Subject: Balancing machine for reconditioned clutch covers

Hello,

We recondition truck clutches in our own depots and build the equipment for them ourselves. Covers now go out for balancing and come back a week later. We need an automatic balancing machine: one person loads a clutch cover, and the machine measures its unbalance, corrects it and checks the result. We would build 12 a year.

The cover assembly weighs 21 kg, and its seat must take 420 N. Its steel flange is 400 mm across and 5 mm thick. It rests on four seats and steps up 14 mm between them. Two 8.2 mm holes lie opposite each other on a 376 mm circle. The pressure plate has a 130 mm bore, hangs up to 32 mm below the seats and is loose in the cover. Unbalance arrives at up to 3,500 g mm and must leave below 800 g mm. Many covers have been corrected before, so no more metal may come off.

A depot does 50 covers a shift and shouldn't have to refill anything in that time. Loading is from the front, with the seats 850 to 1,100 mm above the floor. If air or power fails, the part must stay held. Nobody may be able to reach in while anything moves.

With its doors shut the machine must fit 2.0 m wide, 2.4 m deep and 2.4 m high, and weigh no more than 1,800 kg, for our fork trucks. Floors are uneven and trucks drive past. We have 400 V three-phase and air at 6 bar. The machine may draw 5 kW, not counting any separately fed process set beside it.

We aim for 80,000 euros each in parts and labour, without such a set. Our shop machines, welds and assembles. Castings, forgings, mouldings, sheet metal, extrusions, grinding, heat treatment, springs, electronics and catalogue parts come from the usual suppliers.

Regards,
Workshop Equipment

---

**What the cover asks for**

No metal may come off, so I add weights. Screws or rivets would need new holes in the flange, and glue needs curing time. The flange is steel, so I weld the weights on.

The weights are 6, 9 and 12 g and sit at radius 174. Singly or in pairs they reach 24 g, or 24 × 174 = 4,180 g mm. The worst gap is between nothing and 6 g, which leaves 3 × 174 = 522 g mm. That leaves 278 g mm of the permitted 800 for measuring, placing and weld metal. The pins' 0.02 of play can take up to 21,000 × 0.01 = 210 of it.

The spindle stands upright. On a horizontal one the operator would have to hold 21 kg against a face until the clamp closed. Here the cover lies on four pads at 972 mm, on a round and a diamond pin. The pressure plate is loose, so it needs its own centring. Hanging 32 below the seats, it clears the screws under it by 3. A taper spreads three jaws in its 130 bore. A spring pulls the taper down and air only releases it, so a failed supply leaves the plate clamped. The cover stays on its pads and pins by its own weight. During a run the release piston stands 12 mm clear of the rotating spring seat.

**Measuring a few newtons on a depot floor**

At 600 rpm, 800 g mm gives 0.0008 × 62.8² = 3.2 N. At half the speed it would be a quarter of that. I measure force on a stiff suspension. A soft one would need setting again for each mass of rotor.

Two flexure plates hold the spindle tube. In each, an inner ring hangs on two webs 5 thick and 30 high and leans on a preloaded piezo transducer. The webs give way across the machine and are stiff front to back. The belt motor therefore sits behind the spindle, so that its pull runs along the webs and not into the transducers. The upper plate carries the weight: about 60 kg of spindle and fixture plus the 420 N makes 1.0 kN, and 1,000 / (2 × 5 × 30) = 3.3 MPa of shear. The transducers' preload bends the webs as well.

Two 50 × 90 taper roller bearings carry the shaft. The motor gives 7.2 N m through an 80:22 belt, about 25 N m at the spindle. With an estimated 1.05 kg m² turning, run-up takes 1.05 × 62.8 / 25 = 2.6 s.

Spindle and robots stand on a steel deck 49.6 thick, ground from 50 plate, on a welded tube frame with levelling feet. A casting would need a pattern for 12 pieces a year. The enclosure has feet of its own and touches the deck only through rubber mounts, so a knock on a wall is softened before it reaches the transducers.

**Two hands behind the spindle**

One hand must hold the weight while another welds. Two six-axis arms would do it, but with their controllers they would take a large share of the 80,000 euros. A single bridge would put both heads on one beam, where they would block each other. I use two cantilever robots, each with Y, X, Z and a wrist. Their X beams end short of the middle and park behind the fixture, leaving the front free for loading.

The weights are picked at y = 480 and welded at y = 167, so Y must cover 313; it has 500. From the farthest lane to the weld spot is 158 across; X has 300. Z has 250.

With estimated moving masses and 5 m/s², the axes compare like this:

- Y: 45 kg needs 225 N; the motor and screw give 1,360 N.
- X: 18 kg needs 90 N; it has 720 N.
- Z: 8 kg needs about 120 N with its weight; it has 1,440 N and a brake.
- Wrist: the torch hangs 63 below the axis and needs about 1 N m; the 20:1 reducer gives 11.5 N m. The rest is there for the pull of the leads.

The motors are generous. Their peak thrust is three times the rated one, and whether the screws' small bearings stand all of it is still to be checked.

The cantilever loads the Y guides most with Z fully inward, 552 from the Y axis. That is about 160 N m, or 160 / 0.116 = 1,380 N on each rail, shared by two size 20 blocks. That is 690 N a block, a tenth of the 7 kN or so that catalogues give it.

The Y axes stand 650 from the middle, but the deck ends at 530. The pedestals lean outward by 28 degrees. A deck wide enough for upright ones would weigh about 100 kg more on each side and use up most of my mass reserve.

**Keeping weld current out of the bearings**

If the current returned through the fixture, it would cross the rollers. A copper shoe on an air cylinder meets the flange instead. It stands on a laminate riser, and laminate pads insulate the gripper's copper fingers. The shoe meets the flange after 6 mm at a seat and after 15 at a raised step, so its cylinder has a stroke of 20.

**Fifty covers on one filling**

Each weight size has its own lane and an upright magazine. The 69 weights in a lane move on only when a new one is pushed in behind them, so the 59 in the magazine are what a filling gives. At 3,500 g mm a cover needs 20 g, and up to there none takes two of one size: 15 g is 6 + 9, 18 is 6 + 12 and 21 is 9 + 12. One filling therefore serves 59 covers. A longer lane would add nothing; more weights would need taller magazines, which now end at 1,870.

**Making twelve**

At this volume I avoid casting and moulding tools. The base is sawn tube and flame-cut plate, welded first and then ground and drilled. The pedestals are stress relieved before their faces are milled. The table, the boxes on the deck and the motor hoods are laser-cut and bent sheet with bend radii equal to the thickness. Carriages, end blocks and the plates that link the axes are milled 6061.

The module bodies and the strips that cover them are the exception: they are extruded. Milled from solid, a Y body would start as a 29 kg block and end at under 8 kg. An extrusion die pays for itself over 24 bodies a year. The section carries stock on the rail seats, which are milled together with the ends. Both robots share the same module pieces, which also serves the price.

I buy rails, ball screws, bearings, servos, reducers, gripper, torch, wire feeder, energy chains, hinges, guard locks and the roll door.

**Leads, assembly and service**

The control cabinet and the welder stand beside the machine. Their leads come in under the rear wall, to sockets in the rear skirt and to the wire feeder. A 32 mm conduit climbs each pedestal, and chains follow Y, X and Z. The torch lead hangs in one free loop with no bend under R120 in the poses that weld, so the wire keeps feeding.

The base is welded, machined and levelled first. Suspension and spindle cartridge are built aside and lowered through the deck. Drive, weight supply, table and fixture follow, then pedestals, Y, X, Z, wrists, chains, skirts and enclosure. Dowels keep each stage's place when it comes off for service. A new belt passes through the 12 mm release gap, once the clamp sensor beside the spring seat is taken out. Six service doors reach the sides and rear, and the magazines are refilled from behind.

**Check against the brief**

- Volume of 12 a year: met by the choice of processes.
- 420 N on the seat: met in the middle, with 3.3 MPa of shear in the webs, where mild steel yields at about 135. Set down off centre, and with the preload's bending added, to be tested. On one pad it puts up to 420 × 185 / 130 = 600 N on a transducer: the preload must exceed that, and the webs must be worked out for both.
- Incoming 3,500 g mm: met on paper, 4,180. Residual 800 g mm: to be tested; the weight steps alone take up to 522, which a lane of 3 g weights would halve.
- No metal removed: met.
- 50 covers a filling: met, 59, as long as nearly all are right after one correction. The welder's wire and gas must last as long. The pace isn't shown: eight hours allow 9.6 minutes a cover, and the cycle has to be added up.
- Seat height: met, 972 mm. Front loading: met for access, but not for one person: even at a reach of 440 NIOSH allows at most 23 × 25 / 44 = 13 kg, not 21. A loading aid must be added.
- Part held without air or power: met. The spring holds the pressure plate, and the cover lies on its pads and pins by its own weight.
- Size: met by the machine itself, without the control cabinet beside it. Width is 1,792 over the side door knobs, depth 2,124 over the stop buttons, height 2,100 over the roof's rims. The brief makes no exception for the cabinet: may it stand outside these limits and travel on its own?
- Mass: estimated at 1,500 kg against 1,800, again without the cabinet; to be weighed. Forks would meet the skirts at 90 and the enclosure's beams at 100 before the base at 128, so it still needs lifting points.
- Supply: 400 V and 6 bar, met once the cabinet has a transformer for the robots' 200 V motors. Power: the spindle's 1.5 kW and the robots' 3.5 kW add up to 5.0 kW of motor rating, but the spindle and the robots mostly work in turn, and the axes need far less than their rating. Run-up ends at 25 × 62.8 = 1.6 kW, and all axes at full speed take 0.4. Met in the normal cycle; short peaks are to be measured.
- Guarding: a locked roll door, a light curtain, locked service doors, a roof and kick plates. An open top would let an arm in over the walls, and so would the 100 mm under them. The roof is sheet with slots 16 wide, through which weld fume can leave. ISO 13857 asks for 120 behind such a slot; the highest moving part, a Z motor, stays 286 below. The kick plates end 12 above the floor and have notches that fit over the leads; only the roll door moves within 120 of them. Its lower edge passes 16 behind the front beam, where the light curtain doesn't reach, so its closing force is to be measured. The curtain also spans only 920 to 1,820 of an opening from 140 to 1,900, so the door must be bought with a safety edge. Magnetic locks would let go in a power failure while the spindle still coasts. The service doors are therefore bolted by springs, and their locks need current to open. The roll door must be bought with a lock that also stays shut without current. As there is room to stand behind the base, each lock has a lever inside that opens it by hand.
- Uneven floor: met by the levelling feet. Passing trucks: to be tested.
- 80,000 euros: not costed. The linear axes, the shared modules and processes that need few tools serve it.

Weak spots remain. Near the ends of their strokes the tools can hit the fixture, the pedestals or each other, and only the controller's limits prevent it. Neither wrist has a hard stop; both need one before release. No wire may be fed beyond about +40 degrees of the torch wrist, because the lead then bends too tightly. The Y chain trays pass the walls with 5 mm to spare.

design.py (build123d, millimetres) builds the pieces and their assembly, and ends with product, the parts list, where each made piece names the folder of its shop programs. Part 1 of 6:

FILE: design.py
"""Automatic balancer for clutch covers: a measuring spindle between two cantilever XYZ robots with wrists.
The left robot holds a weight against the cover, the right one welds it on."""
import math
from contextlib import contextmanager
from dataclasses import dataclass

from build123d import *


RIGHT, LEFT, BACK, FRONT, UP, DOWN = (1, 0, 0), (-1, 0, 0), (0, 1, 0), (0, -1, 0), (0, 0, 1), (0, 0, -1)
BOTH = (-1, 1)

# ISO metric screws, by thread size
PITCH = {3: 0.5, 4: 0.7, 5: 0.8, 6: 1, 8: 1.25, 10: 1.5, 12: 1.75, 16: 2}
TAP_DRILL = {3: 2.5, 4: 3.3, 5: 4.2, 6: 5, 8: 6.8, 10: 8.5, 12: 10.2, 16: 14}
CLEARANCE = {3: 3.4, 4: 4.5, 5: 5.5, 6: 6.6, 8: 9, 10: 11, 12: 13.5}
COUNTERBORE = {3: 6.5, 4: 8, 5: 9.5, 6: 11, 8: 15, 10: 18, 12: 20}
CAP_HEAD = {3: (5.5, 2.5), 4: (7, 3), 5: (8.5, 4), 6: (10, 5), 8: (13, 6), 10: (16, 8), 12: (18, 10)}  # head, key
BUTTON_HEAD = {3: (5.7, 2), 4: (7.6, 2.5), 5: (9.5, 3), 6: (10.5, 4), 8: (14, 5), 10: (17.5, 6)}
LEAD_IN, EDGE_BREAK = 0.5, 0.3

# Base: a welded tube frame under a thick deck
DECK_TOP, DECK_T, DECK_HALF, DECK_FRONT, DECK_REAR = 780, 49.6, 530, -320, 900  # ground from 50 plate
DECK_UNDER = DECK_TOP - DECK_T
TONGUE_X, TONGUE_REAR, WELL = (-260, 350), 1290, 250
TUBE, TUBE_WALL, TUBE_R = 100, 6, 9
LEG_X, LEG_Y, LEG_BOTTOM, SOLE_T, LOW_RAIL_Z = 450, (-260, 840), 70, 20, 180
BASE_MID, LEG_SPAN = sum(LEG_Y) / 2, LEG_Y[1] - LEG_Y[0]
SKIRT_T, SKIRT_Z, SKIRT_SCREW_Z = 2, (90, 726), (110, 600)
SOCKETS_X, SOCKET_Z = (-300, -100, 300), 520  # left robot, spindle and signals, right robot
SOCKET_CUT, SOCKET_SCREWS = (86, 35), (103, 32)  # heavy-duty connector, size 16B
BULKHEADS = {"Return socket": (100, 24), "Air union": (150, 16)}  # place and thread
PAN_HALF, PAN_SCREW_X, PAN_WAY_AT, EARTH_AT = 398, 300, (300, 420), (-160, 760)

# Table and covers
TABLE_TOP, TABLE_T, TABLE_HALF, TABLE_Y, TABLE_RIM, TABLE_SEAM, TABLE_HOLE = 900, 3, 461, (-235, 202), 40, 1, 172
TABLE_POSTS = [(14, -218), (110, 186), (440, -218), (440, 186)]
TABLE_POST_L = TABLE_TOP - TABLE_T - DECK_TOP
POST_D, STUD_L = 20, 18
GUARD_T, GUARD_Z, GUARD_SCREW_Z, FRONT_GUARD_X = 3, (785, 1003), 872, 268
SIDE_GUARD_SCREWS, FRONT_GUARD_SCREWS = (-195, -15, 165), (295, 420)
DUCT_X, DUCT_Y, DUCT_H, DUCT_T, DUCT_LIP, DUCT_SCREWS = (-232, 135), (206, 1282), 100, 3, 37, (260, 740, 1220)
HAT_FOOT, HAT_SCREW, BOX_T = 22, 14, 2
SMALL_BOX, SMALL_BOX_AT = (136, 58, 75), (434, 402)
VALVE_BOX, VALVE_BOX_AT = (142, 290, 105), (251, 1050)
VALVES_AT, VALVES_SCREWS, REGULATOR_AT, REGULATOR_SCREWS, HOSE_HOLE_AT = (-38, -85), 84, (22, -40), 60, (-40, -5)
VALVES_Y = [11 * (k - 2.5) for k in range(6)]  # gripper, release, shoe and three pushers
BOARD, BOARD_HOLES, BOARD_SHIFT, BOARD_SPACER = (90, 46, 1.6), (82, 38), -16, 10
BOX_CABLE_X = 386
RISER, RISER_Y, RISER_SCREWS, RISER_GRIP = (96, 56, 68), 260, (82, 36), 40  # insulates the weld return from the frame
SHOE, SHOE_BODY, SHOE_SCREWS, SHOE_GAP, SHOE_STROKE = (66, 16, 18), (64, 56, 26), (52, 36), 6, 20  # it meets the cover's flange after 6, or a step of it after 15
SHOE_AT, SHOE_SCREW_X, LUG_TILT = (0, -38, 21), 9, 30
SEAT_SENSOR_AT, SEAT_SENSOR_SCREWS, SEAT_BEAM = (-85, 240), 40, 0.5  # its beam passes this far above the pads
FEEDER, FEEDER_AT, FEEDER_SCREWS, FEEDER_SOCKET_L = (130, 160, 230), (280, 1110), (90, 184), 30  # the wire feeder hangs under the deck

# Weight supply: three upright magazines behind the long cover. A pusher moves the lowest weight of each into its lane under the cover,
# and the row in the lane brings one to the gripper. 6, 9 and 12 g, singly or in pairs, give steps of 3 g, or 520 g mm at radius 174
WEIGHT, WEIGHT_R, WEIGHT_EYES = (8, 12, 17), 2.5, {6: (13, 9), 9: (8, 8), 12: None}  # one outline, lightened by an eye
LANES_X, LANE_PITCH, PICK_Y, ROW_COUNT = -63, 47, 480, 68
LANES = [k * LANE_PITCH for k in (-1, 0, 1)]
TRACK, TRACK_TOP, LANE_PLAY, LANE_DEPTH, PICK_STEP, PICK_WINDOW = (140, 15), 848, 0.4, 8, (37, 5), (176, 36)
LANE_LEAD_IN = 1  # it catches a weight that drops from either side of the magazine's bore
TRACK_POSTS, TRACK_POST_L = [(s * 62, y) for s in BOTH for y in (560, 1260)], TRACK_TOP - TRACK[1] - DECK_TOP
MAGAZINE, MAGAZINE_WALL, MAGAZINE_TOP, MAGAZINE_NOTCH, MAGAZINE_SCREWS = (19, 23), 5, 1870, (6, 20), (30, 70, 110)
MAGAZINE_FOOT, MAGAZINE_FOOT_SCREWS = (32, 16, 132), 20  # width, back wall, height
ROW_END = PICK_Y + (ROW_COUNT + 0.5) * WEIGHT[1]
MAGAZINE_Y, MAGAZINE_Z = ROW_END + 1 + MAGAZINE[1] / 2 - MAGAZINE_WALL, (WEIGHT[2] - LANE_DEPTH + 0.5, MAGAZINE_TOP - TRACK_TOP)
TRACK_Y = (PICK_Y - 25, MAGAZINE_Y + MAGAZINE[1] / 2 + MAGAZINE_FOOT[1] + 12)
PUSHER_Z, PUSHER_SCREWS, PUSHER_STROKE = 3.5, (24, -2), 15
PUSHER_SLIDE, PUSHER_STUD, SLIDE_WAY = (WEIGHT[0] - 1, 30, WEIGHT[2] - 0.2), (3, 6), 10  # the slide passes under the stack and through the magazine's foot
PUSHER_REACH = TRACK_Y[1] - ROW_END - PUSHER_SLIDE[1]

# Pedestals
Y_AXIS_X, Y_BASE_Z, PEDESTAL_Y, PLATE_T = 650, 1176, 670, 20
FOOT_X, FOOT_L = (360, 516), 440
FOOT_BOLTS = [(381, -195), (381, 0), (381, 195), (495, -195), (495, 150), (495, 195)]
FOOT_DOWELS, CONDUIT_AT, CONDUIT_HOLE = [(438, -195), (438, 195)], (478, -142), 40
CHEEK_X, CHEEK_W, LEAN, CHEEK_GAP, WEB_T, WEB_INSET = 385, 90, 28, 180, 10, 22
CHEEK_H = Y_BASE_Z - DECK_TOP - 2 * PLATE_T
CHEEK_SHIFT = CHEEK_H * math.tan(math.radians(LEAN))
CONDUIT_D, HOLDER_RISE, HOLDER_Z = 32, 32, 165
HOLDER_X = CHEEK_W / 2 + HOLDER_Z * math.tan(math.radians(LEAN))
BED_L, BED_DOWELS, Y_TRAY_L, Y_TRAY_SCREWS, Y_TRAY_SCREW_Y = 630, (145, 315, 485), 400, (145, 315, 485), 80

# Measuring spindle and its suspension
FLEXURE_T, UPPER_FLEXURE, SPACER_D, SPACER_BORE, SPACER_L, SPACER_PCD = 30, (240, 320), 220, 180, 100, 200
LOWER_FLEXURE_Z = DECK_TOP - SPACER_L - FLEXURE_T
SLOT_R, WEB, WEB_L, WEB_HEAD, ANVIL_X = (73, 87), 5, 26, 14, 71
FLEXURE_BOLTS = [(x, s * 143) for x in (-80, 0, 80) for s in BOTH]
FLEXURE_DOWELS = [(40, 143), (-40, -143)]
SPACER_DOWEL_ANGLE = 25
TRANSDUCER, TRANSDUCER_STUD = (16, 9), (5, 5)
QUILL_D, QUILL_PCD, QUILL_Z, QUILL_FLANGE = 110, 127, (540, 850), (810, 824)
TAPER_BEARING, UPPER_BEARING_Z, LOWER_BEARING_Z, SEAL = (50, 90, 21.75), 808, 587, (60, 90, 10)  # ISO 355 30210
SHOULDER_Z, SLEEVE_TOP, NUT_TOP = UPPER_BEARING_Z + TAPER_BEARING[2], LOWER_BEARING_Z - TAPER_BEARING[2], 536
NOSE_TOP, NOSE_PCD, NOSE_RECESS, SHAFT_END, INDEX_Z, INDEX_GAP = 912, QUILL_PCD, 80, 480, 615, 1
QUILL_OUTSIDE = [(108, QUILL_Z[0], 645), (QUILL_D - 0.03, 645, QUILL_FLANGE[0]), (142, *QUILL_FLANGE), (108, QUILL_FLANGE[1], QUILL_Z[1])]
QUILL_INSIDE = [(89.98, QUILL_Z[0], LOWER_BEARING_Z), (80, LOWER_BEARING_Z, UPPER_BEARING_Z), (89.98, UPPER_BEARING_Z, QUILL_Z[1])]
SHAFT_OUTSIDE = [(40, SHAFT_END, 522), (50, 522, 545), (50.01, 545, LOWER_BEARING_Z), (50.02, UPPER_BEARING_Z, SHOULDER_Z), (60, SHOULDER_Z, 853), (55.07, 853, 889)]
SHAFT_WAIST, WAIST_RAMP = (49, LOWER_BEARING_Z, UPPER_BEARING_Z), 3  # relieved between the two bearing seats
SHAFT_INSIDE = [(21, SHAFT_END, 500), (20, 500, 889)]
NOSE_OUTSIDE, NOSE_INSIDE = [(104, 853, 892), (160, 892, NOSE_TOP)], [(55, 853, 890), (NOSE_RECESS, 890, NOSE_TOP)]
SHAFT_THREAD, SHAFT_RELIEF = (50, 1.5, 522, 540), (47.7, 540, 545)  # for a KM10 lock nut
SLEEVE_OUTSIDE, SLEEVE_INSIDE = [(60, NUT_TOP, SLEEVE_TOP)], [(50.1, NUT_TOP, SLEEVE_TOP)]
SPACER_OUTSIDE, SPACER_INSIDE = [(SPACER_D, 0, SPACER_L)], [(SPACER_BORE, 0, SPACER_L)]
MOTOR_Y, MOTOR_PLATE, MOTOR_PLATE_Z, MOTOR_POSTS = 266, (220, 144, 15), 530, (180, 104)
SLOT_WASHER = (8.4, 16, 1.6)  # ISO 7089 M8
MOTOR_POST_L = DECK_UNDER - MOTOR_PLATE_Z - MOTOR_PLATE[2]
PULLEY_D, PULLEY_Z, PULLEY_W, BELT_W, BELT_T = (202, 55), 488, 34, 25, 4  # HTD 8M, 80 and 22 teeth

# Fixture
FIXTURE_D, FIXTURE_TOP, FIXTURE_NOTCH, PAD_W, FACE_PLATE_T, RING_H = 400, 972, 15, 112, 19.4, 44.4  # ground from 20 and 45 plate
FIXTURE_FLOOR, RING_Z = NOSE_TOP + FACE_PLATE_T, FIXTURE_TOP - RING_H
LOCATOR_R, LOCATOR_ANGLE, LOCATOR_HOLE, LOCATOR_SHANK, LOCATOR_LAND, LOCATOR_NOSE = 188, 97, 8.2, (6, 12), 3, (1.4, 8)
TRIM_PCD, TRIM_HOLES = 300, 12
CORE_D, CORE_Z, CORE_PCD, JAW_W, JAW_H, JAW_R, JAW_SLOT, STOP_PIN_R = 100, (929, 960), 64, 20, 16, 65, (22, 50), 42
RING_BORE, RING_PCD, RING_PLAY, CORE_HUB = 340, 370, 0.05, (40, 893)
TAPER_Z, TAPER_D, TAPER_ANGLE, TAPER_FOOT, DRAW_STROKE = (935, 963), 19.99, 10, 897, 8  # its shank is ground to slide in the core's hub
CORE_OUTSIDE, CORE_INSIDE = [(*CORE_HUB, CORE_Z[0]), (CORE_D - 0.02, *CORE_Z)], [(20, CORE_HUB[1], CORE_Z[0]), (34, *CORE_Z)]
CAP_OUTSIDE, CAP_INSIDE = [(2 * JAW_R - 2, CORE_Z[1], 972), (40, 972, 1030)], [(32, CORE_Z[1], 976)]
CAP_CONE = (6.5, 10)  # it covers the open jaws and leads the workpiece over them
SPRING_SEAT_Z, RELEASE_GAP, RELEASE_BODY, SEAT_LOCK_Z = (404, 420), 12, (64, 60), 411  # a new belt passes through the gap
DRAWBAR_GUIDE, SPRING_PILOT, TAPER_THREAD_L = 16, (23.7, 6), 21
DRAWBAR_PLAY = 0.08  # before the bush is pressed in, which closes its bore
DRAWBAR_OUTSIDE = [(12, 406, 416), (9.4, 416, SPRING_SEAT_Z[1]), (DRAWBAR_GUIDE - DRAWBAR_PLAY, SPRING_SEAT_Z[1], TAPER_FOOT), (7.7, TAPER_FOOT, 901), (10, 901, 915)]
GUIDE_BUSH_OUTSIDE = [(SPRING_PILOT[0], SHAFT_END - SPRING_PILOT[1], SHAFT_END), (SHAFT_INSIDE[0][0] + 0.04, SHAFT_END, 498)]
GUIDE_BUSH_INSIDE = [(DRAWBAR_GUIDE, GUIDE_BUSH_OUTSIDE[0][1], GUIDE_BUSH_OUTSIDE[1][2])]
SPRING_SEAT_OUTSIDE = [(40, *SPRING_SEAT_Z), (SPRING_PILOT[0], SPRING_SEAT_Z[1], SPRING_SEAT_Z[1] + SPRING_PILOT[1])]
SPRING_SEAT_INSIDE = [(DRAWBAR_GUIDE, *SPRING_SEAT_OUTSIDE[1][1:])]
RELEASE_SCREWS, CLAMP_SWITCH_X, CLAMP_SWITCH_Z = 50, -36, 418  # the switch loses the spring seat if the jaws close on nothing
DRAW_SPRING, JAW_SPRING = (34, 5), (6, 0.7, 16)  # outside, wire (and fitted length)
CLUTCH_T, CLUTCH_TOP, CLUTCH_R, CLUTCH_EYE, CLUTCH_STEP = 5, 1014, 150, 158, 14


@dataclass(frozen=True)
class Servo:
    """A square-frame AC servo motor."""
    frame: float
    length: float
    pilot: float
    circle: float
    screw: int
    shaft: float
    shaft_l: float
    flange: float = 8
    power: float = 14  # its power socket; no other plug fits it


@dataclass(frozen=True)
class Guide:
    """A low profile rail with short blocks."""
    rail_w: float
    rail_h: float
    sink: float
    screw: int
    screw_l: int
    block_w: float
    block_l: float
    height: float
    holes: float
    grip: float
    block_screw_l: int
    pitch: float = 60


@dataclass(frozen=True)
class BallScrew:
    """A rolled ball screw with a DIN 69051 flange nut, and its bearings (bore, outside, width)."""
    d: float
    nut: float
    flange: float
    flats: float
    circle: float
    screw: int
    fixed: tuple
    floating: tuple
    end: float
    retainer: float
    clip: tuple
    flange_t: float = 10
    nut_l: float = 32


IDLE_BLOCK_T, FIXED_BLOCK_T, BUFFER_L, END_PLATE_T, END_CAP_T, COUPLING, DOWEL = 16, 34, (10, 20), 15, 3, (40, 44), 5
SWITCH_EYE = 12  # from its screw to where it senses
WING_GAP = 3  # a carriage's wings pass this far over the body's walls, clear of the limit switches
END_DOWEL_Y, BLOCK_DOWEL_INSET, FLOOR_PIN_H, FORK_DEPTH = 15, 12, 3, 3.5
DIAMOND_PRESS, DIAMOND_PLAY, DIAMOND_LAND, DIAMOND_WAIST = 0.02, 0.03, 1, 3.8  # a diamond dowel takes up 0.07 either way in the distance of two holes
END_SCREW_X, COVER_SCREW_Y, RETAINER_T, LOCK_NUT_T, TARGET_X, SWITCH = 8, 15, 4, 10, 15, (26, 8, 12)
PAIR_PROUD, THREAD_PROUD = 0.5, 1.5  # the bearing pair stands out of its block, and the journal's thread out of the lock nut


@dataclass(frozen=True)
class Module:
    """A covered linear module: x runs from the idle end to the motor, z up from the mounting face."""
    name: str
    width: float
    height: float
    length: float
    stroke: float
    lead: float
    carriage: float
    gauge: float  # centre line to rail
    block_x: float
    wing_screws: tuple
    mount_x: tuple
    mount_y: float
    dowel_x: tuple
    servo: Servo
    guide: Guide
    drive: BallScrew
    floor: float = 10
    wall: float = 8
    side: float = 58
    wing: float = 10
    top: float = 84
    axis: float = 56
    hump: float = 74
    cover_t: float = 2.5
    slope: float = 4
    wing_screw: int = 5
    mount_screw: int = 6
    stool: float = 0
    switch_lead: float = 5  # from where a limit switch senses to the buffer; short on Z, which picks the weights near its buffer

    half = property(lambda m: m.width / 2)
    inner = property(lambda m: m.half - m.wall)
    cover = property(lambda m: m.half - m.wing - 1)
    roof = property(lambda m: m.height - m.cover_t)
    belly = property(lambda m: m.floor + m.guide.height)
    near = property(lambda m: IDLE_BLOCK_T + BUFFER_L[0] + m.carriage / 2)
    far = property(lambda m: m.near + m.stroke)
    fixed_x = property(lambda m: m.far + m.carriage / 2 + BUFFER_L[1])
    bearing_end = property(lambda m: m.fixed_x + FIXED_BLOCK_T + PAIR_PROUD)
    thread_end = property(lambda m: m.bearing_end + LOCK_NUT_T + THREAD_PROUD)
    motor_x = property(lambda m: m.length + END_PLATE_T + m.stool)
    coupling_x = property(lambda m: m.motor_x - m.servo.shaft_l - 2)
    rail_x = property(lambda m: (IDLE_BLOCK_T + m.fixed_x) / 2)
    rail_l = property(lambda m: m.fixed_x - IDLE_BLOCK_T - 10)


SERVO_200, SERVO_400, SERVO_400_BRAKE = (Servo(60, length, 50, 70, 5, 14, 30) for length in (104, 108, 128))
SERVO_750, SERVO_1500 = Servo(80, 112, 70, 90, 6, 19, 35), Servo(130, 165, 110, 145, 8, 22, 55, 12, 23)
ENCODER_SOCKET = 10
PLUGS = {ENCODER_SOCKET: ("Encoder plug", (16, 20, 15)), SERVO_750.power: ("Motor plug", (19, 20, 16)), SERVO_1500.power: ("Spindle plug", (28, 30, 26))}
GUIDE_15, GUIDE_20 = Guide(15, 12.5, 5.3, 4, 16, 34, 40, 24, 26, 4, 8), Guide(20, 15.5, 8.5, 5, 16, 42, 50, 28, 32, 10, 16)
SCREW_16 = BallScrew(16, 28, 48, 40, 38, 5, (12, 28, 16), (10, 26, 8), 10, 38, (8, 16, 1))
SCREW_20 = BallScrew(20, 36, 58, 44, 47, 6, (15, 32, 18), (15, 32, 9), 12, 43, (12, 23, 1.3))
Y = Module("Y", 190, 95, 836, 500, 10, 200, 58, 65, (-80, -16, 16, 80), (58, 228, 398, 568, 738), 28, (315, 485), SERVO_750, GUIDE_20, SCREW_20,
           floor=12, wall=10, side=68, wing=13, top=102, axis=64, hump=87, cover_t=3, slope=10, wing_screw=6, mount_screw=8)
X = Module("X", 120, 80, 570, 300, 10, 100, 32, 26, (-40, 40), (220, 320, 420), 46, (250, 390), SERVO_400, GUIDE_15, SCREW_16)
Z = Module("Z", 100, 80, 500, 250, 5, 120, 22.5, 35, (-30, 12, 52), (275, 389), 36, (315, 349), SERVO_400_BRAKE, GUIDE_15, SCREW_16, stool=75, switch_lead=1)
STOOL_FOOT, STOOL_SCREWS, STOOL_WINDOW, LEAD_CLIP_HOLES = (84, 8), (72, 40), (38, 30, 27), 42
HOOD_X, HOOD_H, HOOD_BEVEL, HOOD_T, HOOD_SCREW_X, HOOD_SCREW_Z, HOOD_PORTS = (794, 970), 108, 22, 1.5, 806, (27, 48), (899, 940)

# Links between the modules
SADDLE_X, SADDLE_HALF, SADDLE_T = (-435, 95), 92, 25
SADDLE_SET, SLIDER_SET = 40, 40  # the Y carriage lies this far behind its saddle, the Z carriage this far down its tool plate
UPRIGHT_END, UPRIGHT_Y, X_AXIS_H, X_END = 68, (-16, 4), 100, 22
UPRIGHT_TOP, UPRIGHT_MID = X_AXIS_H + X.half, sum(UPRIGHT_Y) / 2
UPRIGHT_SCREWS, RIBS_X, RIB, RIB_SCREWS = (-380, -260, -140, -50, 45), (-170, -10), (16, 84, 125), ((25, 60), (42, 95))
ADAPTER = (100, 15, 180)
TOOL_PLATE_Z, TOOL_PLATE_T, SHELF_HALF, SHELF_T, TOOL_RIB = (-100, 70), 12, 56, 14, (10, 118, 154)
SHELF_TOP, SHELF_MID = TOOL_PLATE_Z[0] + SHELF_T, TOOL_PLATE_Z[0] + SHELF_T / 2
SHELF_SCREWS, TOOL_RIB_SCREWS, HANGER_SCREWS = (-30, 30), ((50, 90), (30, 95)), (-22, 22)
WRIST_Y, WRIST_Z, HANGER_W, HANGER_T = -121, -166, 72, 14
REDUCER_L, REDUCER_PCD, FLANGE_PCD, FLANGE_PILOT = 38, 64, 31.5, 20  # ISO 9409-1-31.5-4-M5 output flange
HUB_OUTSIDE, HUB_FLAT, HUB_SCREWS = [(FLANGE_PILOT - 0.03, -3, 0), (52, 0, 24)], 20, (7, 18)
HUB_TONGUE, TONGUE_PLAY, TOOL_GROOVE_L, FLANGE_PIN_ANGLE, HUB_KEY_AT = (24, 2), 0.08, 30, 90, (9.5, 12)
ARM_PLATE_T = 10
GRIPPER_X, GRIPPER, GRIPPER_SCREWS, JAW_OFFSET, JAW_STROKE = 76, (58, 40, 24), (44, 28), 15, 5
PINION, JAW_SLIDE_L = (12, 9), 44
PAD, PAD_TOP, PAD_SCREW_X, FINGER_T, ARM_T = (29, 40, 20), -60, 8, 10, 12
FINGER_Y = 0.5
ARM_Y = (FINGER_T + ARM_T) / 2 + FINGER_Y
FRONT_ARM = [(47, -80), (47, -102), (167, -102), (167, -81), (77, -81), (75, -80)]
REAR_ARM = [(77, -80), (77, -102), (118, -102), (130, -90, 8), (199, -90), (199, -70), (124, -70), (114, -80, 8)]
HOOK_FINGER = [(156, -81), (156, -120, 6), (178, -134, 4), (181, -142), (186, -142), (186, -127), (166, -114, 4), (166, -81)]
STRAIGHT_FINGER = [(188, -66), (188, -142), (193, -142), (198, -128), (198, -66)]
HOOK_SCREWS, STRAIGHT_SCREWS, SPARE_ARM_HOLE = [(161, -86), (161, -96)], [(193, -75), (193, -85)], (133, -91)
SENSOR_X, SENSOR_H, SENSOR_PCD, TORCH_Z, TORCH_YAW, TORCH_D = -98, 50, 56, -63, 42, 32
CLAMP_L, CLAMP_W, CLAMP_GAP, CLAMP_CAP_H, CLAMP_SCREWS = 36, 54, 1, 21, (22, 43)
NECK_BEND, NOZZLE_AT, NOZZLE_WAY, NOZZLE_L = 105, (-148, -14, -11), (-0.77, -0.53, -0.36), 70

# Energy chains: width, bend radius
CHAIN_H, CHAIN_PITCH, CHAIN_HOLE_X = 25, 30, 12
Y_CHAIN, X_CHAIN, Z_CHAIN = (40, 60), (36, 44), (62, 50)
Y_RUNS, HOME_Y, HOME_REACH = (150, 260), 14, 39
Y_CHAIN_X, X_CHAIN_Y, Z_CHAIN_X, Z_CHAIN_Y = 133, -45, 121, -18
X_TRAY_X, X_TRAY_SCREWS, BRACKET_T, STAY_T = (100, 646), (253, 493), 2, 3
Z_STAY_SCREWS, Z_ANCHOR_X, X_STAY_SCREWS = [(470, -25), (470, 25)], 432, (15, 81)

# Enclosure of 40 x 40 slot 8 profile
PROFILE, SLOT_W, SLOT_DEPTH, PANE_T, GASKET_T, GASKET_BACK = 40, 8.3, 12, 5, 9, 3
WALL_X, WALL_REAR, WALL_FRONT, STILE_L, FLOOR_GAP = 820, 1540, -440, 1890, 100  # leads and hoses come in under the walls
DOOR_GAP, STRUT_MOUNT = 4, 30
DOOR_RAILS, NARROW_RAILS, WINDOW_RAILS = (24, 502, 980, 1866), (20, 500, 980, 1870), (20, 730, 1300, 1870)
SILL_Z = WINDOW_RAILS[1] - PROFILE
DOOR_W, NARROW_W, WINDOW_W = 292, 260, 1100
HINGES_Z, HINGE_LEAF, HINGE_PIN_Y, DOOR_SWING, LOCK_X, LOCK_SCREWS, FITTING_T = (250, 1640), (38, 36), 8, 90, 110, 40, 6
CORNER_SCREW, REAR_FEET, SIDE_FEET = 25, (-330, 330), (-330, 600, 1460)
STOP_Z, REAR_STOP_Z, STOP_SCREWS, STOP_BOX, KNOBS_X = 705, 1100, 110, (90, 40, 45), (22, -25)
KNOB_BARREL = (22, 12)  # IEC 60947-5-1 D22, with a fine thread
REAR_FRAMES, REAR_POSTS = (-630, -210, 210, 630), (-420, 0, 420)
WINDOW_Y, SIDE_POST_Y, NARROW_Y, DOOR_Y = 190, 800, 990, 1350
STRUT_Y, STRUT_X, STRUT_SCREWS = 260, 440, (465, 510)
CURTAIN_L, CURTAIN_SCREWS = 900, (800, 1660)
ROLL_DOOR, ROLL_GUIDE, ROLL_GUIDE_Y, ROLL_SCREWS, GUIDE_SCREWS = 130, (40, 30), 40, (-600, 0, 600), (120, 560, 1000, 1500)
GUIDE_HOLE = 9.6  # for M8, with room for the pitch error of the bought guides
ROOF_L, ROOF_RIM, ROOF_SLOT, ROOF_SCREWS = (WALL_REAR + PROFILE - WALL_FRONT) / 3, 30, (270, 16), 360
ROOF_Y = [WALL_FRONT + (k + 0.5) * ROOF_L for k in range(3)]
KICK_Z, KICK_SCREW_Z, KICK_X, KICK_Y = (12, 136), FLOOR_GAP + PROFILE / 2, (-540, -80, 80, 540), (-250, 500, 1340)
STOP_NOTCH, LEAD_NOTCHES = (20, 75), {50: 34, 95: 34, 140: 34, 190: 42, 230: 18, 260: 18}  # three socket leads, the welder's hose package, return lead and wire conduit
LOCK_TONGUE, LOCK_TONGUE_X = (3, 12, 12), 21


@dataclass(frozen=True)
class Robot:
    """One of the two robots, and where it stands."""
    name: str
    side: int
    idle_y: float  # the idle end of its Y module
    y: float  # where saddle, X carriage and tool plate stand
    x: float
    z: float
    z_bottom: float
    x_runs: tuple  # the moving and the fixed run of its chains
    z_runs: tuple


GRIPPER_ROBOT = Robot("left", -1, 371, 800, 279, 1222, 1026, (145, 482), (130, 355))
TORCH_ROBOT = Robot("right", 1, 1289, 935, 367, 1369, 1066, (223, 472), (190, 308))


# ---------------------------------------------------------------- patterns and features

def grid(dx, dy, z=0, at=(0, 0)):
    return [(at[0] + i * dx / 2, at[1] + j * dy / 2, z) for i in (BOTH if dx else [0]) for j in (BOTH if dy else [0])]


def circle(pcd, count, z=0, start=0):
    turns = [math.radians(start + k * 360 / count) for k in range(count)]
    return [(pcd / 2 * math.cos(a), pcd / 2 * math.sin(a), z) for a in turns]


def about_screw(m, x, pcd):
    """Four holes round a module's screw axis."""
    return [(x, u, m.axis + v) for u, v, _ in circle(pcd, 4, start=45)]


def symmetric(half):
    return half + [(-p[0], *p[1:]) for p in reversed(half)]


def outline(points, plane=Plane.XY):
    """A closed sketch; a third number rounds that corner."""
    with BuildSketch(plane) as sketch:
        Polygon(*[p[:2] for p in points], align=None)
        for x, y, radius in (p for p in points if len(p) == 3):
            fillet(sketch.vertices().sort_by_distance((x, y, 0))[0], radius)
    return sketch.sketch


def prism(points, plane, depth, mode=Mode.ADD):
    extrude(outline(points, plane), depth, dir=plane.z_dir, mode=mode)


def block(xs, ys, zs, mode=Mode.ADD):
    with Locations((sum(xs) / 2, sum(ys) / 2, sum(zs) / 2)):
        Box(*(abs(b - a) for a, b in (xs, ys, zs)), mode=mode)


def slab(size, z=0, radius=0, at=(0, 0), mode=Mode.ADD):
    with BuildSketch(Plane((*at, z))) as sketch:
        RectangleRounded(*size[:2], radius) if radius else Rectangle(*size[:2])
    extrude(sketch.sketch, size[2], mode=mode)


def faces_at(points, out):
    return Locations(*[Plane(p, z_dir=out).location for p in points])


def boss(points, out, d, height):
    with faces_at(points, out):
        Cylinder(d / 2, height, align=(Align.CENTER, Align.CENTER, Align.MIN))


def drilled(points, out, d, depth):
    """Holes into the face that looks along out."""
    with faces_at(points, out):
        Cylinder(d / 2, depth, align=(Align.CENTER, Align.CENTER, Align.MAX), mode=Mode.SUBTRACT)


def tapped(points, out, size, depth, through=False):
    drilled(points, out, size, depth)
    if not through:
        drilled(points, out, TAP_DRILL[size], depth + 2.5 * PITCH[size])


def screw_holes(points, out, size, depth, sink=0):
    drilled(points, out, CLEARANCE[size], depth)
    if sink:
        drilled(points, out, COUNTERBORE[size], sink)


def nut_holes(points, out, t):
    """For the pilots of DIN 929 M4 weld nuts."""
    drilled(points, out, 6, t)


def mouths(points, out, d, size):
    """Chamfers the mouths of holes."""
    with faces_at(points, out):
        Cone(d / 2, d / 2 + size, size, align=(Align.CENTER, Align.CENTER, Align.MAX), mode=Mode.SUBTRACT)


def seat(points, out, d, depth, blind=False):
    """A reamed or bored H7 hole with a lead-in."""
    drilled(points, out, d, depth)
    if blind:
        drilled(points, out, d - 0.2, depth + 1.5)
    mouths(points, out, d, LEAD_IN)


def pointed_seat(points, out, d, depth):
    """A blind reamed hole that ends in the drill's point."""
    seat(points, out, d, depth)
    drilled(points, out, d - 0.2, depth + 0.5)
    with faces_at(points, out), Locations((0, 0, -depth - 0.5)):
        Cone(0, d / 2 - 0.1, 0.3 * (d - 0.2), align=(Align.CENTER, Align.CENTER, Align.MAX), mode=Mode.SUBTRACT)


def stepped(steps, inside=False, open_ends=(True, True)):
    """The (radius, z) line of steps (diameter, from, to), with every outer corner chamfered."""
    sign, line = -1 if inside else 1, []
    for k, (d, z0, z1) in enumerate(steps):
        r = d / 2
        low = sign * (d - steps[k - 1][0]) > 2 * LEAD_IN if k else open_ends[0]
        high = sign * (d - steps[k + 1][0]) > 2 * LEAD_IN if k + 1 < len(steps) else open_ends[1]
        line += [(r - sign * LEAD_IN, z0), (r, z0 + LEAD_IN)] if low else [(r, z0)]
        line += [(r, z1 - LEAD_IN), (r - sign * LEAD_IN, z1)] if high else [(r, z1)]
    return line


def spun(line, mode=Mode.ADD):
    revolve(outline([(0, line[0][1]), *line, (0, line[-1][1])], Plane.XZ), Axis.Z, mode=mode)


def turned(outside, inside=()):
    spun(stepped(outside))
    if inside:
        spun(stepped(inside, True, (inside[0][1] == outside[0][1], inside[-1][2] == outside[-1][2])), Mode.SUBTRACT)


def folded(points, plane, t, depth):
    """Sheet of thickness t along a centre line, bent to an inside radius of t."""
    line = [Vector(*p) for p in points]
    ways = [(b - a).normalized() for a, b in zip(line, line[1:])]
    sides = []
    for side in BOTH:
        edge = []
        for p, a, b in zip(line, [ways[0], *ways], [*ways, ways[-1]]):
            q = p + Vector(-(a + b).Y, (a + b).X) * (side * t / 2 / (1 + a.dot(b)))
            turn = a.cross(b).Z * side
            edge.append((q.X, q.Y) if abs(turn) < 1e-6 else (q.X, q.Y, t if turn > 0 else 2 * t))
        sides += edge[::side]
    prism(sides, plane, depth)


def hexagon(across, z, height, mode=Mode.ADD, at=((0, 0),)):
    with BuildSketch(Plane.XY.offset(z)) as sketch:
        with Locations(*[p[:2] for p in at]):
            RegularPolygon(across / 2, 6, major_radius=False)
    extrude(sketch.sketch, height, mode=mode)


def ring(bore, outside, width):
    with BuildPart() as part:
        boss([(0, 0, 0)], UP, outside, width)
        drilled([(0, 0, 0)], DOWN, bore, width)
    return part.part


def mirrored(piece):
    with BuildPart() as part:
        add(piece)
        mirror(about=Plane.YZ, mode=Mode.REPLACE)
    return part.part


# ---------------------------------------------------------------- base, table and covers

def hat_screws(width, ys, z=0, at=(0, 0)):
    return [(at[0] + s * (width / 2 + HAT_SCREW), at[1] + y, z) for s in BOTH for y in ys]


def box_screws(size, z=0, at=(0, 0)):
    return hat_screws(size[0], [s * (size[1] / 2 - 14) for s in BOTH], z, at)


def duct_screws(z):
    return hat_screws(DUCT_X[1] - DUCT_X[0], DUCT_SCREWS, z, (sum(DUCT_X) / 2, 0))


def duct_nuts(z):
    return grid(*RISER_SCREWS, z, (0, RISER_Y)) + grid(0, SEAT_SENSOR_SCREWS, z, SEAT_SENSOR_AT)


def valve_box_nuts(z):
    return grid(0, VALVES_SCREWS, z, VALVES_AT) + grid(0, REGULATOR_SCREWS, z, REGULATOR_AT)


def socket_screws(z):
    return [p for x in SOCKETS_X for p in grid(*SOCKET_SCREWS, z, (-x, SOCKET_Z))]


def post_holes():
    return [(s * x, y, DECK_T) for s in BOTH for x, y in TABLE_POSTS] + [(LANES_X + x, y, DECK_T) for x, y in TRACK_POSTS]


def on_both_feet(points):
    return [(s * x, PEDESTAL_Y + y, DECK_T) for s in BOTH for x, y in points]


BOARD_AT = (-SMALL_BOX_AT[0] + BOARD_SHIFT, SMALL_BOX_AT[1])
TERMINALS_AT = (SMALL_BOX_AT[0] - BOARD_SHIFT, SMALL_BOX_AT[1])
DUCT_HOLE_AT, DECK_HOLE_AT, HOSE_WAY_AT, SIDE_HOLE = (0, 330), (60, 600), (195, 840), (1000, 50)  # cable ways
GROMMET, SMALL_WAY, LARGE_WAY = 36, 25, 62
CYLINDER_SWITCHES = {"shoe": ((-SHOE_BODY[0] / 2, 4, 0), LEFT), "release": ((-RELEASE_BODY[0] / 2, 14, 20), LEFT), "gripper": ((0, GRIPPER[1] / 2, -7), BACK)}
VALVE_BOX_WAYS = [((*HOSE_HOLE_AT, VALVE_BOX[2]), UP), ((-VALVE_BOX[0] / 2, SIDE_HOLE[0] - VALVE_BOX_AT[1], SIDE_HOLE[1]), LEFT)]


def switch_hole(cylinder):
    at, out = CYLINDER_SWITCHES[cylinder]
    drilled([at], out, 3, 7)


def deck_dowels():
    return on_both_feet(FOOT_DOWELS) + [(*p, DECK_T) for p in FLEXURE_DOWELS]


def make_deck():
    with BuildPart() as deck:
        prism([(-DECK_HALF, DECK_FRONT, 15), (DECK_HALF, DECK_FRONT, 15), (DECK_HALF, DECK_REAR, 15), (TONGUE_X[1], DECK_REAR, 15),
               (TONGUE_X[1], TONGUE_REAR, 15), (TONGUE_X[0], TONGUE_REAR, 15), (TONGUE_X[0], DECK_REAR, 15), (-DECK_HALF, DECK_REAR, 15)], Plane.XY, DECK_T)
        slab((WELL, WELL, DECK_T), radius=20, mode=Mode.SUBTRACT)
        drilled(on_both_feet([CONDUIT_AT]) + [(*DECK_HOLE_AT, DECK_T), (*HOSE_WAY_AT, DECK_T)], UP, LARGE_WAY, DECK_T)
        drilled(grid(2 * BOX_CABLE_X, 0, DECK_T, (0, SMALL_BOX_AT[1])), UP, SMALL_WAY, DECK_T)
        tapped([(*EARTH_AT, 0)] + grid(*FEEDER_SCREWS, 0, FEEDER_AT), DOWN, 6, 13)
        tapped(on_both_feet(FOOT_BOLTS) + [(*p, DECK_T) for p in FLEXURE_BOLTS], UP, 12, 26)
        seat(deck_dowels(), UP, 10, DECK_T)
        tapped(post_holes(), UP, 10, 22)
        tapped(grid(*MOTOR_POSTS, 0, (0, MOTOR_Y)), DOWN, 10, 22)
        tapped([(s * x, STRUT_Y, DECK_T) for s in BOTH for x in STRUT_SCREWS], UP, 8, 20)
        covers = duct_screws(DECK_T) + box_screws(VALVE_BOX, DECK_T, VALVE_BOX_AT)
        tapped(covers + [p for s in BOTH for p in box_screws(SMALL_BOX, DECK_T, (s * SMALL_BOX_AT[0], SMALL_BOX_AT[1]))], UP, 5, 11)
        tapped(grid(*BOARD_HOLES, DECK_T, BOARD_AT) + grid(BOARD_HOLES[0], 0, DECK_T, TERMINALS_AT), UP, 3, 8)
    return deck.part


def square_tube(plane, length):
    with BuildSketch(plane) as section:
        RectangleRounded(TUBE, TUBE, TUBE_R)
        RectangleRounded(TUBE - 2 * TUBE_WALL, TUBE - 2 * TUBE_WALL, TUBE_R - TUBE_WALL, mode=Mode.SUBTRACT)
    extrude(section.sketch, length)


def make_leg():
    with BuildPart() as leg:
        square_tube(Plane.XY.offset(LEG_BOTTOM), DECK_UNDER - LEG_BOTTOM)
        tapped([(TUBE / 2, 0, z) for z in SKIRT_SCREW_Z], RIGHT, 5, TUBE_WALL, through=True)
        tapped([(0, TUBE / 2, z) for z in SKIRT_SCREW_Z], BACK, 5, TUBE_WALL, through=True)
    return leg.part


def base_rail(length, screws=()):
    with BuildPart() as rail:
        square_tube(Plane.YZ.offset(-length / 2), length)
        drilled([(0, 0, -TUBE / 2)], DOWN, 7, TUBE_WALL)  # vent for welding
        for x in screws:
            tapped([(x, 0, -TUBE / 2)], DOWN, 5, TUBE_WALL, through=True)
    return rail.part


def make_cross_rail():
    return base_rail(2 * LEG_X - TUBE, (-PAN_SCREW_X, PAN_SCREW_X))


def make_side_rail():
    return base_rail(LEG_SPAN - TUBE)


def make_cylinder_beam():
    with BuildPart() as beam:
        square_tube(Plane.YZ.offset(-LEG_X - 20), 2 * LEG_X + 40)
        tapped(grid(RELEASE_SCREWS, RELEASE_SCREWS, TUBE / 2), UP, 6, TUBE_WALL, through=True)
    return beam.part


def make_sole():
    with BuildPart() as sole:
        slab((TUBE + 16, TUBE + 16, SOLE_T), radius=10)
        tapped([(0, 0, SOLE_T)], UP, 16, SOLE_T, through=True)
    return sole.part


def make_levelling_foot():
    with BuildPart() as foot:
        spun([(50, 0), (50, 10), (16, 20), (8, 20), (8, 100)])
        hexagon(24, 20, 10)
    return foot.part


def skirt_screws(span):
    return [(s * span / 2, z, SKIRT_T) for s in BOTH for z in SKIRT_SCREW_Z]


def pan_screws(z):
    return grid(2 * PAN_SCREW_X, LEG_SPAN, z, (0, BASE_MID))


def skirt(span):
    block((-span / 2 - TUBE / 2, span / 2 + TUBE / 2), SKIRT_Z, (0, SKIRT_T))
    screw_holes(skirt_screws(span), UP, 5, SKIRT_T)


def make_front_skirt():
    with BuildPart() as panel:
        skirt(2 * LEG_X)
    return panel.part


def make_side_skirt():
    with BuildPart() as panel:
        skirt(LEG_SPAN)
        with BuildSketch():  # air for the spindle motor
            with Locations((0, SOCKET_Z)), GridLocations(130, 24, 3, 5):
                SlotOverall(100, 8)
        extrude(amount=SKIRT_T, mode=Mode.SUBTRACT)
    return panel.part


def make_rear_skirt():
    with BuildPart() as panel:
        skirt(2 * LEG_X)
        for x in SOCKETS_X:
            slab((*SOCKET_CUT, SKIRT_T), radius=3, at=(-x, SOCKET_Z), mode=Mode.SUBTRACT)
        nut_holes(socket_screws(SKIRT_T), UP, SKIRT_T)
        for x, size in BULKHEADS.values():
            drilled([(-x, SOCKET_Z, SKIRT_T)], UP, size + 0.5, SKIRT_T)
    return panel.part


def make_belly_pan():
    with BuildPart() as pan:
        slab((2 * PAN_HALF, LEG_SPAN + TUBE - 4, SKIRT_T), radius=5, at=(0, BASE_MID))
        screw_holes(pan_screws(SKIRT_T), UP, 5, SKIRT_T)
        drilled([(*PAN_WAY_AT, SKIRT_T)], UP, GROMMET, SKIRT_T)
    return pan.part


def make_socket():
    with BuildPart() as socket:
        slab((113, 43, 5), radius=4)
        slab((84, 34, 45), z=-16, radius=4)
        slab((76, 27, 15), z=14, radius=2, mode=Mode.SUBTRACT)
        block((-38, -32), (-14, -9), (14, 29))  # coding key
        screw_holes(grid(*SOCKET_SCREWS, 5), UP, 4, 5)
    return socket.part


def bulkhead(size):
    with BuildPart() as fitting:
        turned([(size, -16, 0), (size + 10, 0, 6), (size, 6, 28)], [(size - 8, 8, 28)])
    return fitting.part


def bush(hole, bore, length):
    """A rubber lining for a cable way; the hole squeezes it."""
    with BuildPart() as part:
        turned([(hole + 0.8, -length, 0), (hole + 6, 0, 2)], [(bore, -length, 2)])
    return part.part


def make_conduit_holder():
    with BuildPart() as holder:
        slab((20, CONDUIT_D + 8, HOLDER_RISE + 12), radius=2)
        drilled([(10, 0, HOLDER_RISE)], RIGHT, CONDUIT_D, 20)
        screw_holes([(0, 0, HOLDER_RISE)], UP, 5, HOLDER_RISE, HOLDER_RISE - 8)
    return holder.part


def make_earth_lug():
    with BuildPart() as lug:
        block((-6, 6), (-6, 14), (0, 1))
        boss([(0, 12, 3)], BACK, 5.5, 10)
        screw_holes([(0, 0, 1)], UP, 6, 1)
    return lug.part


def make_stop_button():
    with BuildPart() as button:
        slab((STOP_SCREWS + 20, STOP_BOX[1], FITTING_T), radius=5)
        slab(STOP_BOX, radius=6)
        drilled([(x, 0, STOP_BOX[2]) for x in KNOBS_X], UP, KNOB_BARREL[0], KNOB_BARREL[1] + 2)
        screw_holes(grid(STOP_SCREWS, 0, FITTING_T), UP, 8, FITTING_T)
    return button.part


def make_stop_knob():
    with BuildPart() as knob:
        spun([(KNOB_BARREL[0] / 2, -KNOB_BARREL[1]), (KNOB_BARREL[0] / 2, 15), (20, 15), (20, 27, 6)])
    return knob.part


def make_start_knob():
    with BuildPart() as knob:
        spun([(KNOB_BARREL[0] / 2, -KNOB_BARREL[1]), (KNOB_BARREL[0] / 2, 0), (14, 0), (14, 8), (11, 8), (11, 10, 1)])
    return knob.part


def make_wire_feeder():
    """It hangs by its foot. The torch's Euro socket lies straight under the rolls; the welder's hose package and wire conduit plug in at the side."""
    width, depth, height = FEEDER
    with BuildPart() as feeder:
        slab((width - 10, FEEDER_SCREWS[1] + 20, 3), -3, 5)
        slab(FEEDER, -height, 8)
        block((-50, 50), (depth / 2, depth / 2 + 4), (30 - height, -50))  # the lid over the rolls
        boss([(0, 0, -height)], DOWN, 42, FEEDER_SOCKET_L)
        for y, d in ((-50, 30), (-10, 14), (20, 12), (52, 24)):  # current, wire, gas, control
            boss([(-width / 2, y, -45)], LEFT, d, 18)
            drilled([(-width / 2 - 18, y, -45)], LEFT, d - 7, 15)
        screw_holes(grid(*FEEDER_SCREWS), UP, 6, 3)
    return feeder.part


def post_steps(length):
    return [(10, -STUD_L, -4), (7.7, -4, 0), (POST_D, 0, length)]


def post(length, screw):
    with BuildPart() as part:
        turned(post_steps(length))
        tapped([(0, 0, length)], UP, screw, 2 * screw + 2)
        drilled([(POST_D / 2, 0, length / 2)], RIGHT, 6.5, POST_D)  # for a tommy bar
    return part.part


def make_table_post():
    return post(TABLE_POST_L, 5)


def make_track_post():
    return post(TRACK_POST_L, 5)


def make_motor_post():
    return post(MOTOR_POST_L, 8)


def make_right_table():
    mid, bend = -TABLE_T / 2, 2 * TABLE_T
    with BuildPart() as table:
        folded([(TABLE_Y[0] - mid, -TABLE_RIM), (TABLE_Y[0] - mid, mid), (TABLE_Y[1], mid)], Plane.YZ.offset(TABLE_SEAM / 2), TABLE_T, TABLE_HALF - bend - TABLE_SEAM / 2)
        folded([(TABLE_HALF - 20, mid), (TABLE_HALF + mid, mid), (TABLE_HALF + mid, -TABLE_RIM)], Plane.XZ.offset(-TABLE_Y[1]), TABLE_T, TABLE_Y[1] - TABLE_Y[0] - bend)
        drilled([(0, 0, 0)], UP, TABLE_HOLE, TABLE_T)
        screw_holes([(*p, 0) for p in TABLE_POSTS], UP, 5, TABLE_T)
        nut_holes([(TABLE_HALF, y, GUARD_SCREW_Z - TABLE_TOP) for y in SIDE_GUARD_SCREWS], RIGHT, TABLE_T)
        nut_holes([(x, TABLE_Y[0], GUARD_SCREW_Z - TABLE_TOP) for x in FRONT_GUARD_SCREWS], FRONT, TABLE_T)
    return table.part


def make_left_table():
    return mirrored(make_right_table())


def make_side_guard():
    with BuildPart() as guard:
        prism([(TABLE_Y[0], GUARD_Z[0]), (TABLE_Y[1], GUARD_Z[0]), (TABLE_Y[1], GUARD_Z[1], 2), (TABLE_Y[0], GUARD_Z[1], 2)], Plane.XY, GUARD_T)
        screw_holes([(y, GUARD_SCREW_Z, GUARD_T) for y in SIDE_GUARD_SCREWS], UP, 4, GUARD_T)
    return guard.part


def make_front_guard():
    outer = TABLE_HALF + GUARD_T
    with BuildPart() as guard:
        prism([(FRONT_GUARD_X, GUARD_Z[0]), (outer, GUARD_Z[0]), (outer, GUARD_Z[1], 2), (FRONT_GUARD_X, GUARD_Z[1], 8)], Plane.XY, GUARD_T)
        screw_holes([(x, GUARD_SCREW_Z, GUARD_T) for x in FRONT_GUARD_SCREWS], UP, 4, GUARD_T)
    return guard.part


def hat(xs, ys, height, t):
    a, b = xs[0] + t / 2, xs[1] - t / 2
    line = [(xs[0] - HAT_FOOT, t / 2), (a, t / 2), (a, height - t / 2), (b, height - t / 2), (b, t / 2), (xs[1] + HAT_FOOT, t / 2)]
    folded(line, Plane.XZ.offset(-ys[1]), t, ys[1] - ys[0])

def make_long_cover():
    top, rear, bend = DUCT_H - DUCT_T / 2, DUCT_Y[1] - DUCT_T / 2, 2 * DUCT_T
    with BuildPart() as cover:
        hat(DUCT_X, (DUCT_Y[0], DUCT_Y[1] - bend), DUCT_H, DUCT_T)
        folded([(rear - 20, top), (rear, top), (rear, DUCT_H + DUCT_LIP)], Plane.YZ.offset(DUCT_X[0] + bend), DUCT_T, DUCT_X[1] - DUCT_X[0] - 2 * bend)
        screw_holes(duct_screws(DUCT_T), UP, 5, DUCT_T)
        nut_holes(duct_nuts(DUCT_H), UP, DUCT_T)
        drilled([(*DUCT_HOLE_AT, DUCT_H)], UP, GROMMET, DUCT_T)
        slab((*PICK_WINDOW, DUCT_T), DUCT_H - DUCT_T, 5, (LANES_X, PICK_Y), Mode.SUBTRACT)  # the fingers reach the lanes through it
        drilled([(DUCT_X[1], *SIDE_HOLE)], RIGHT, GROMMET, DUCT_T)
    return cover.part


def box_shell(size):
    hat((-size[0] / 2, size[0] / 2), (BOX_T - size[1] / 2, size[1] / 2 - BOX_T), size[2], BOX_T)
    screw_holes(box_screws(size, BOX_T), UP, 5, BOX_T)


def box_end(size):
    prism(symmetric([(size[0] / 2, 0), (size[0] / 2, size[2], 2 * BOX_T)]), Plane.XY, BOX_T)


def make_terminal_cover():
    with BuildPart() as cover:
        box_shell(SMALL_BOX)
    return cover.part


def make_terminal_cover_end():
    with BuildPart() as end:
        box_end(SMALL_BOX)
    return end.part


def make_valve_box():
    with BuildPart() as box:
        box_shell(VALVE_BOX)
        nut_holes(valve_box_nuts(VALVE_BOX[2]), UP, BOX_T)
        for at, out in VALVE_BOX_WAYS:
            drilled([at], out, GROMMET, BOX_T)
    return box.part


def make_valve_box_end():
    with BuildPart() as end:
        box_end(VALVE_BOX)
        drilled([(-28, 68, BOX_T), (2, 68, BOX_T), (48, 40, BOX_T)], UP, 9, BOX_T)
    return end.part


def grommet(t):
    r = GROMMET / 2
    with BuildPart() as part:
        revolve(outline([(r - 3, 2), (r + 3, 2), (r + 3, 0), (r, 0), (r, -t), (r + 0.8, -t), (r - 1, -t - 3), (r - 3, -t - 3)], Plane.XZ), Axis.Z)
    return part.part


def make_valve_terminal():
    with BuildPart() as terminal:
        slab((40, 98, 4))
        slab((54, 70, 26), radius=2)
        for y in VALVES_Y:
            slab((60, 10, 36), z=26, radius=2, at=(0, y))
            boss(grid(24, 0, 62, (0, y)), UP, 9, 12)
        screw_holes(grid(0, VALVES_SCREWS, 4), UP, 4, 4)
    return terminal.part


def make_regulator():
    with BuildPart() as regulator:
        slab((30, 74, 4))
        slab((44, 44, 62), radius=5)
        spun([(17, 62), (17, 78), (14, 78), (14, 100, 3)])
        boss([(0, -22, 42)], FRONT, 36, 3)
        screw_holes(grid(0, REGULATOR_SCREWS, 4), UP, 4, 4)
    return regulator.part


def make_amplifier_board():
    with BuildPart() as board:
        slab(BOARD)
        drilled(grid(*BOARD_HOLES, BOARD[2]), UP, 3.2, BOARD[2])
    return board.part


def make_board_spacer():
    with BuildPart() as spacer:
        hexagon(5.5, 0, BOARD_SPACER)
        boss([(0, 0, 0)], DOWN, 3, 6)
        drilled([(0, 0, BOARD_SPACER)], UP, 3, 8)
    return spacer.part


def make_terminal_strip():
    with BuildPart() as strip:
        slab((92, 24, 2))
        for k in range(-4, 5):
            slab((7, 34, 26), z=2, at=(7.5 * k, 0))
        screw_holes(grid(BOARD_HOLES[0], 0, 2), UP, 3, 2)
    return strip.part


def magazine_foot_screws(z, at=(0, 0)):
    return grid(MAGAZINE_FOOT_SCREWS, 0, z, (at[0], at[1] + (MAGAZINE[1] + MAGAZINE_FOOT[1]) / 2))


def pusher_screws(x, y, z):
    return grid(PUSHER_SCREWS[0], 0, z + PUSHER_SCREWS[1], (x, y))


def make_weight_track():
    (width, t), stop = TRACK, PICK_Y - WEIGHT[1] / 2
    run, mouth = TRACK_Y[1] + 10 - stop, (WEIGHT[0] + LANE_PLAY) / 2 + LANE_LEAD_IN
    with BuildPart() as track:
        block((-width / 2, width / 2), TRACK_Y, (-t / 2, t / 2))
        block((-width, width), (TRACK_Y[0], TRACK_Y[0] + PICK_STEP[0]), (t / 2 - PICK_STEP[1], t), Mode.SUBTRACT)  # the fingers clear it with Z on its buffer
        for x in LANES:
            slab((WEIGHT[0] + LANE_PLAY, run, LANE_DEPTH), t / 2 - LANE_DEPTH, WEIGHT_R + 0.1, (x, stop + run / 2), Mode.SUBTRACT)
            prism([(x - mouth, t / 2), (x, t / 2 - mouth), (x + mouth, t / 2)], Plane.XZ.offset(-TRACK_Y[1]), TRACK_Y[1] - PICK_Y, Mode.SUBTRACT)
            screw_holes(magazine_foot_screws(t / 2, (x, MAGAZINE_Y)), UP, 5, t)
            tapped(pusher_screws(x, TRACK_Y[1], PUSHER_Z), BACK, 4, 10)
        screw_holes([(*p, t / 2) for p in TRACK_POSTS], UP, 5, t)
    return track.part


def make_magazine():
    low, high = MAGAZINE_Z
    with BuildPart() as tube:
        slab((*MAGAZINE, high - low), low)
        slab((*[side - 2 * MAGAZINE_WALL for side in MAGAZINE], high - low), low, mode=Mode.SUBTRACT)
        with BuildSketch(Plane.XZ):
            with Locations((0, high)):
                SlotOverall(2 * MAGAZINE_NOTCH[1], MAGAZINE_NOTCH[0], rotation=90)
        extrude(amount=MAGAZINE[1], mode=Mode.SUBTRACT)
        tapped([(0, MAGAZINE[1] / 2, z) for z in MAGAZINE_SCREWS], BACK, 4, MAGAZINE_WALL, through=True)
    return tube.part


def make_magazine_foot():
    (width, wall, height), half = MAGAZINE_FOOT, MAGAZINE[1] / 2
    with BuildPart() as foot:
        block((-width / 2, width / 2), (-half, half + wall), (0, height))
        slab((MAGAZINE[0] + 0.2, MAGAZINE[1], height), mode=Mode.SUBTRACT)
        with BuildSketch(Plane.XZ):  # the way for the pusher's slide
            SlotCenterToCenter(2 * MAGAZINE_Z[0], SLIDE_WAY, rotation=90)
        extrude(amount=-half - wall, mode=Mode.SUBTRACT)
        screw_holes([(0, half + wall, z) for z in MAGAZINE_SCREWS], BACK, 4, wall)
        tapped(magazine_foot_screws(0), DOWN, 5, 12)
    return foot.part


def make_pusher_cylinder():
    with BuildPart() as body:
        block((-17, 17), (0, 4), (-8, 8))
        block((-8, 8), (0, 45), (-8, 8))
        drilled([(0, 0, 0)], FRONT, 5.1, 10)
        drilled([(0, 10, 0)], FRONT, 10.1, 6 + PUSHER_STROKE)
        screw_holes(pusher_screws(0, 4, 0), BACK, 4, 4)
    return body.part


def make_pusher_rod():
    with BuildPart() as rod:
        boss([(0, 10, 0)], BACK, 10, 6)
        boss([(0, 10, 0)], FRONT, 5, 10 + PUSHER_REACH)
        boss([(0, -PUSHER_REACH, 0)], FRONT, *PUSHER_STUD)
    return rod.part


def make_pusher_slide():
    """It rides on the lane's floor. At rest it is out, and the stack stands on it. Drawn back, it lets one weight drop into the lane."""
    (width, length, height), floor = PUSHER_SLIDE, TRACK[1] / 2 - LANE_DEPTH - PUSHER_Z
    with BuildPart() as slide:
        block((-width / 2, width / 2), (-length, 0), (floor, floor + height))
        tapped([(0, 0, 0)], BACK, PUSHER_STUD[0], PUSHER_STUD[1] + 2)
    return slide.part


def weight(grams):
    eye = WEIGHT_EYES[grams]
    with BuildPart() as part:
        slab(WEIGHT, radius=WEIGHT_R)
        if eye:
            with BuildSketch(Plane.YZ):
                with Locations((0, WEIGHT[2] / 2)):
                    SlotOverall(*eye, rotation=90) if eye[0] > eye[1] else Circle(eye[0] / 2)
            extrude(amount=WEIGHT[0], both=True, mode=Mode.SUBTRACT)
    return part.part


def make_weight_row():
    with BuildPart() as row:
        slab((WEIGHT[0], ROW_COUNT * WEIGHT[1], WEIGHT[2]), radius=WEIGHT_R, at=(0, (ROW_COUNT + 1) * WEIGHT[1] / 2))
    return row.part


def make_seat_sensor():
    """It sees the edge of the cover's flange only where that lies on a pad."""
    beam = FIXTURE_TOP + SEAT_BEAM - DECK_TOP - DUCT_H
    with BuildPart() as sensor:
        slab((20, SEAT_SENSOR_SCREWS + 14, 3), radius=3)
        slab((12, 20, beam - 30))
        slab((20, 25, 40), beam - 34, 2)
        drilled([(0, -12.5, beam)], FRONT, 6, 1)
        screw_holes(grid(0, SEAT_SENSOR_SCREWS, 3), UP, 4, 3)
    return sensor.part


def make_shoe_riser():
    with BuildPart() as riser:
        slab(RISER, radius=3)
        screw_holes(grid(*RISER_SCREWS, RISER[2]), UP, 4, RISER[2], RISER[2] - RISER_GRIP)
        tapped(grid(*SHOE_SCREWS, RISER[2]), UP, 4, 11)
    return riser.part


def make_shoe_cylinder():
    with BuildPart() as body:
        slab(SHOE_BODY, z=-13, radius=2)
        drilled([(x, -RISER[1] / 2, 0) for x in (-16, 0, 16)], FRONT, 8.1, 50)
        drilled([(0, 4 - SHOE_STROKE, 0)], FRONT, 20.1, 6 + SHOE_STROKE)
        switch_hole("shoe")
        screw_holes(grid(*SHOE_SCREWS, 13), UP, 4, SHOE_BODY[2])
    return body.part


def make_shoe_piston():
    with BuildPart() as piston:
        block((-30, 30), (SHOE_AT[1], -30), (-12, SHOE_AT[2] + 7))
        boss([(x, -30, 0) for x in (-16, 0, 16)], BACK, 8, 40)
        boss([(0, 4, 0)], BACK, 20, 6)
        screw_holes([(s * SHOE_SCREW_X, -30, SHOE_AT[2]) for s in BOTH], BACK, 4, 8)
    return piston.part
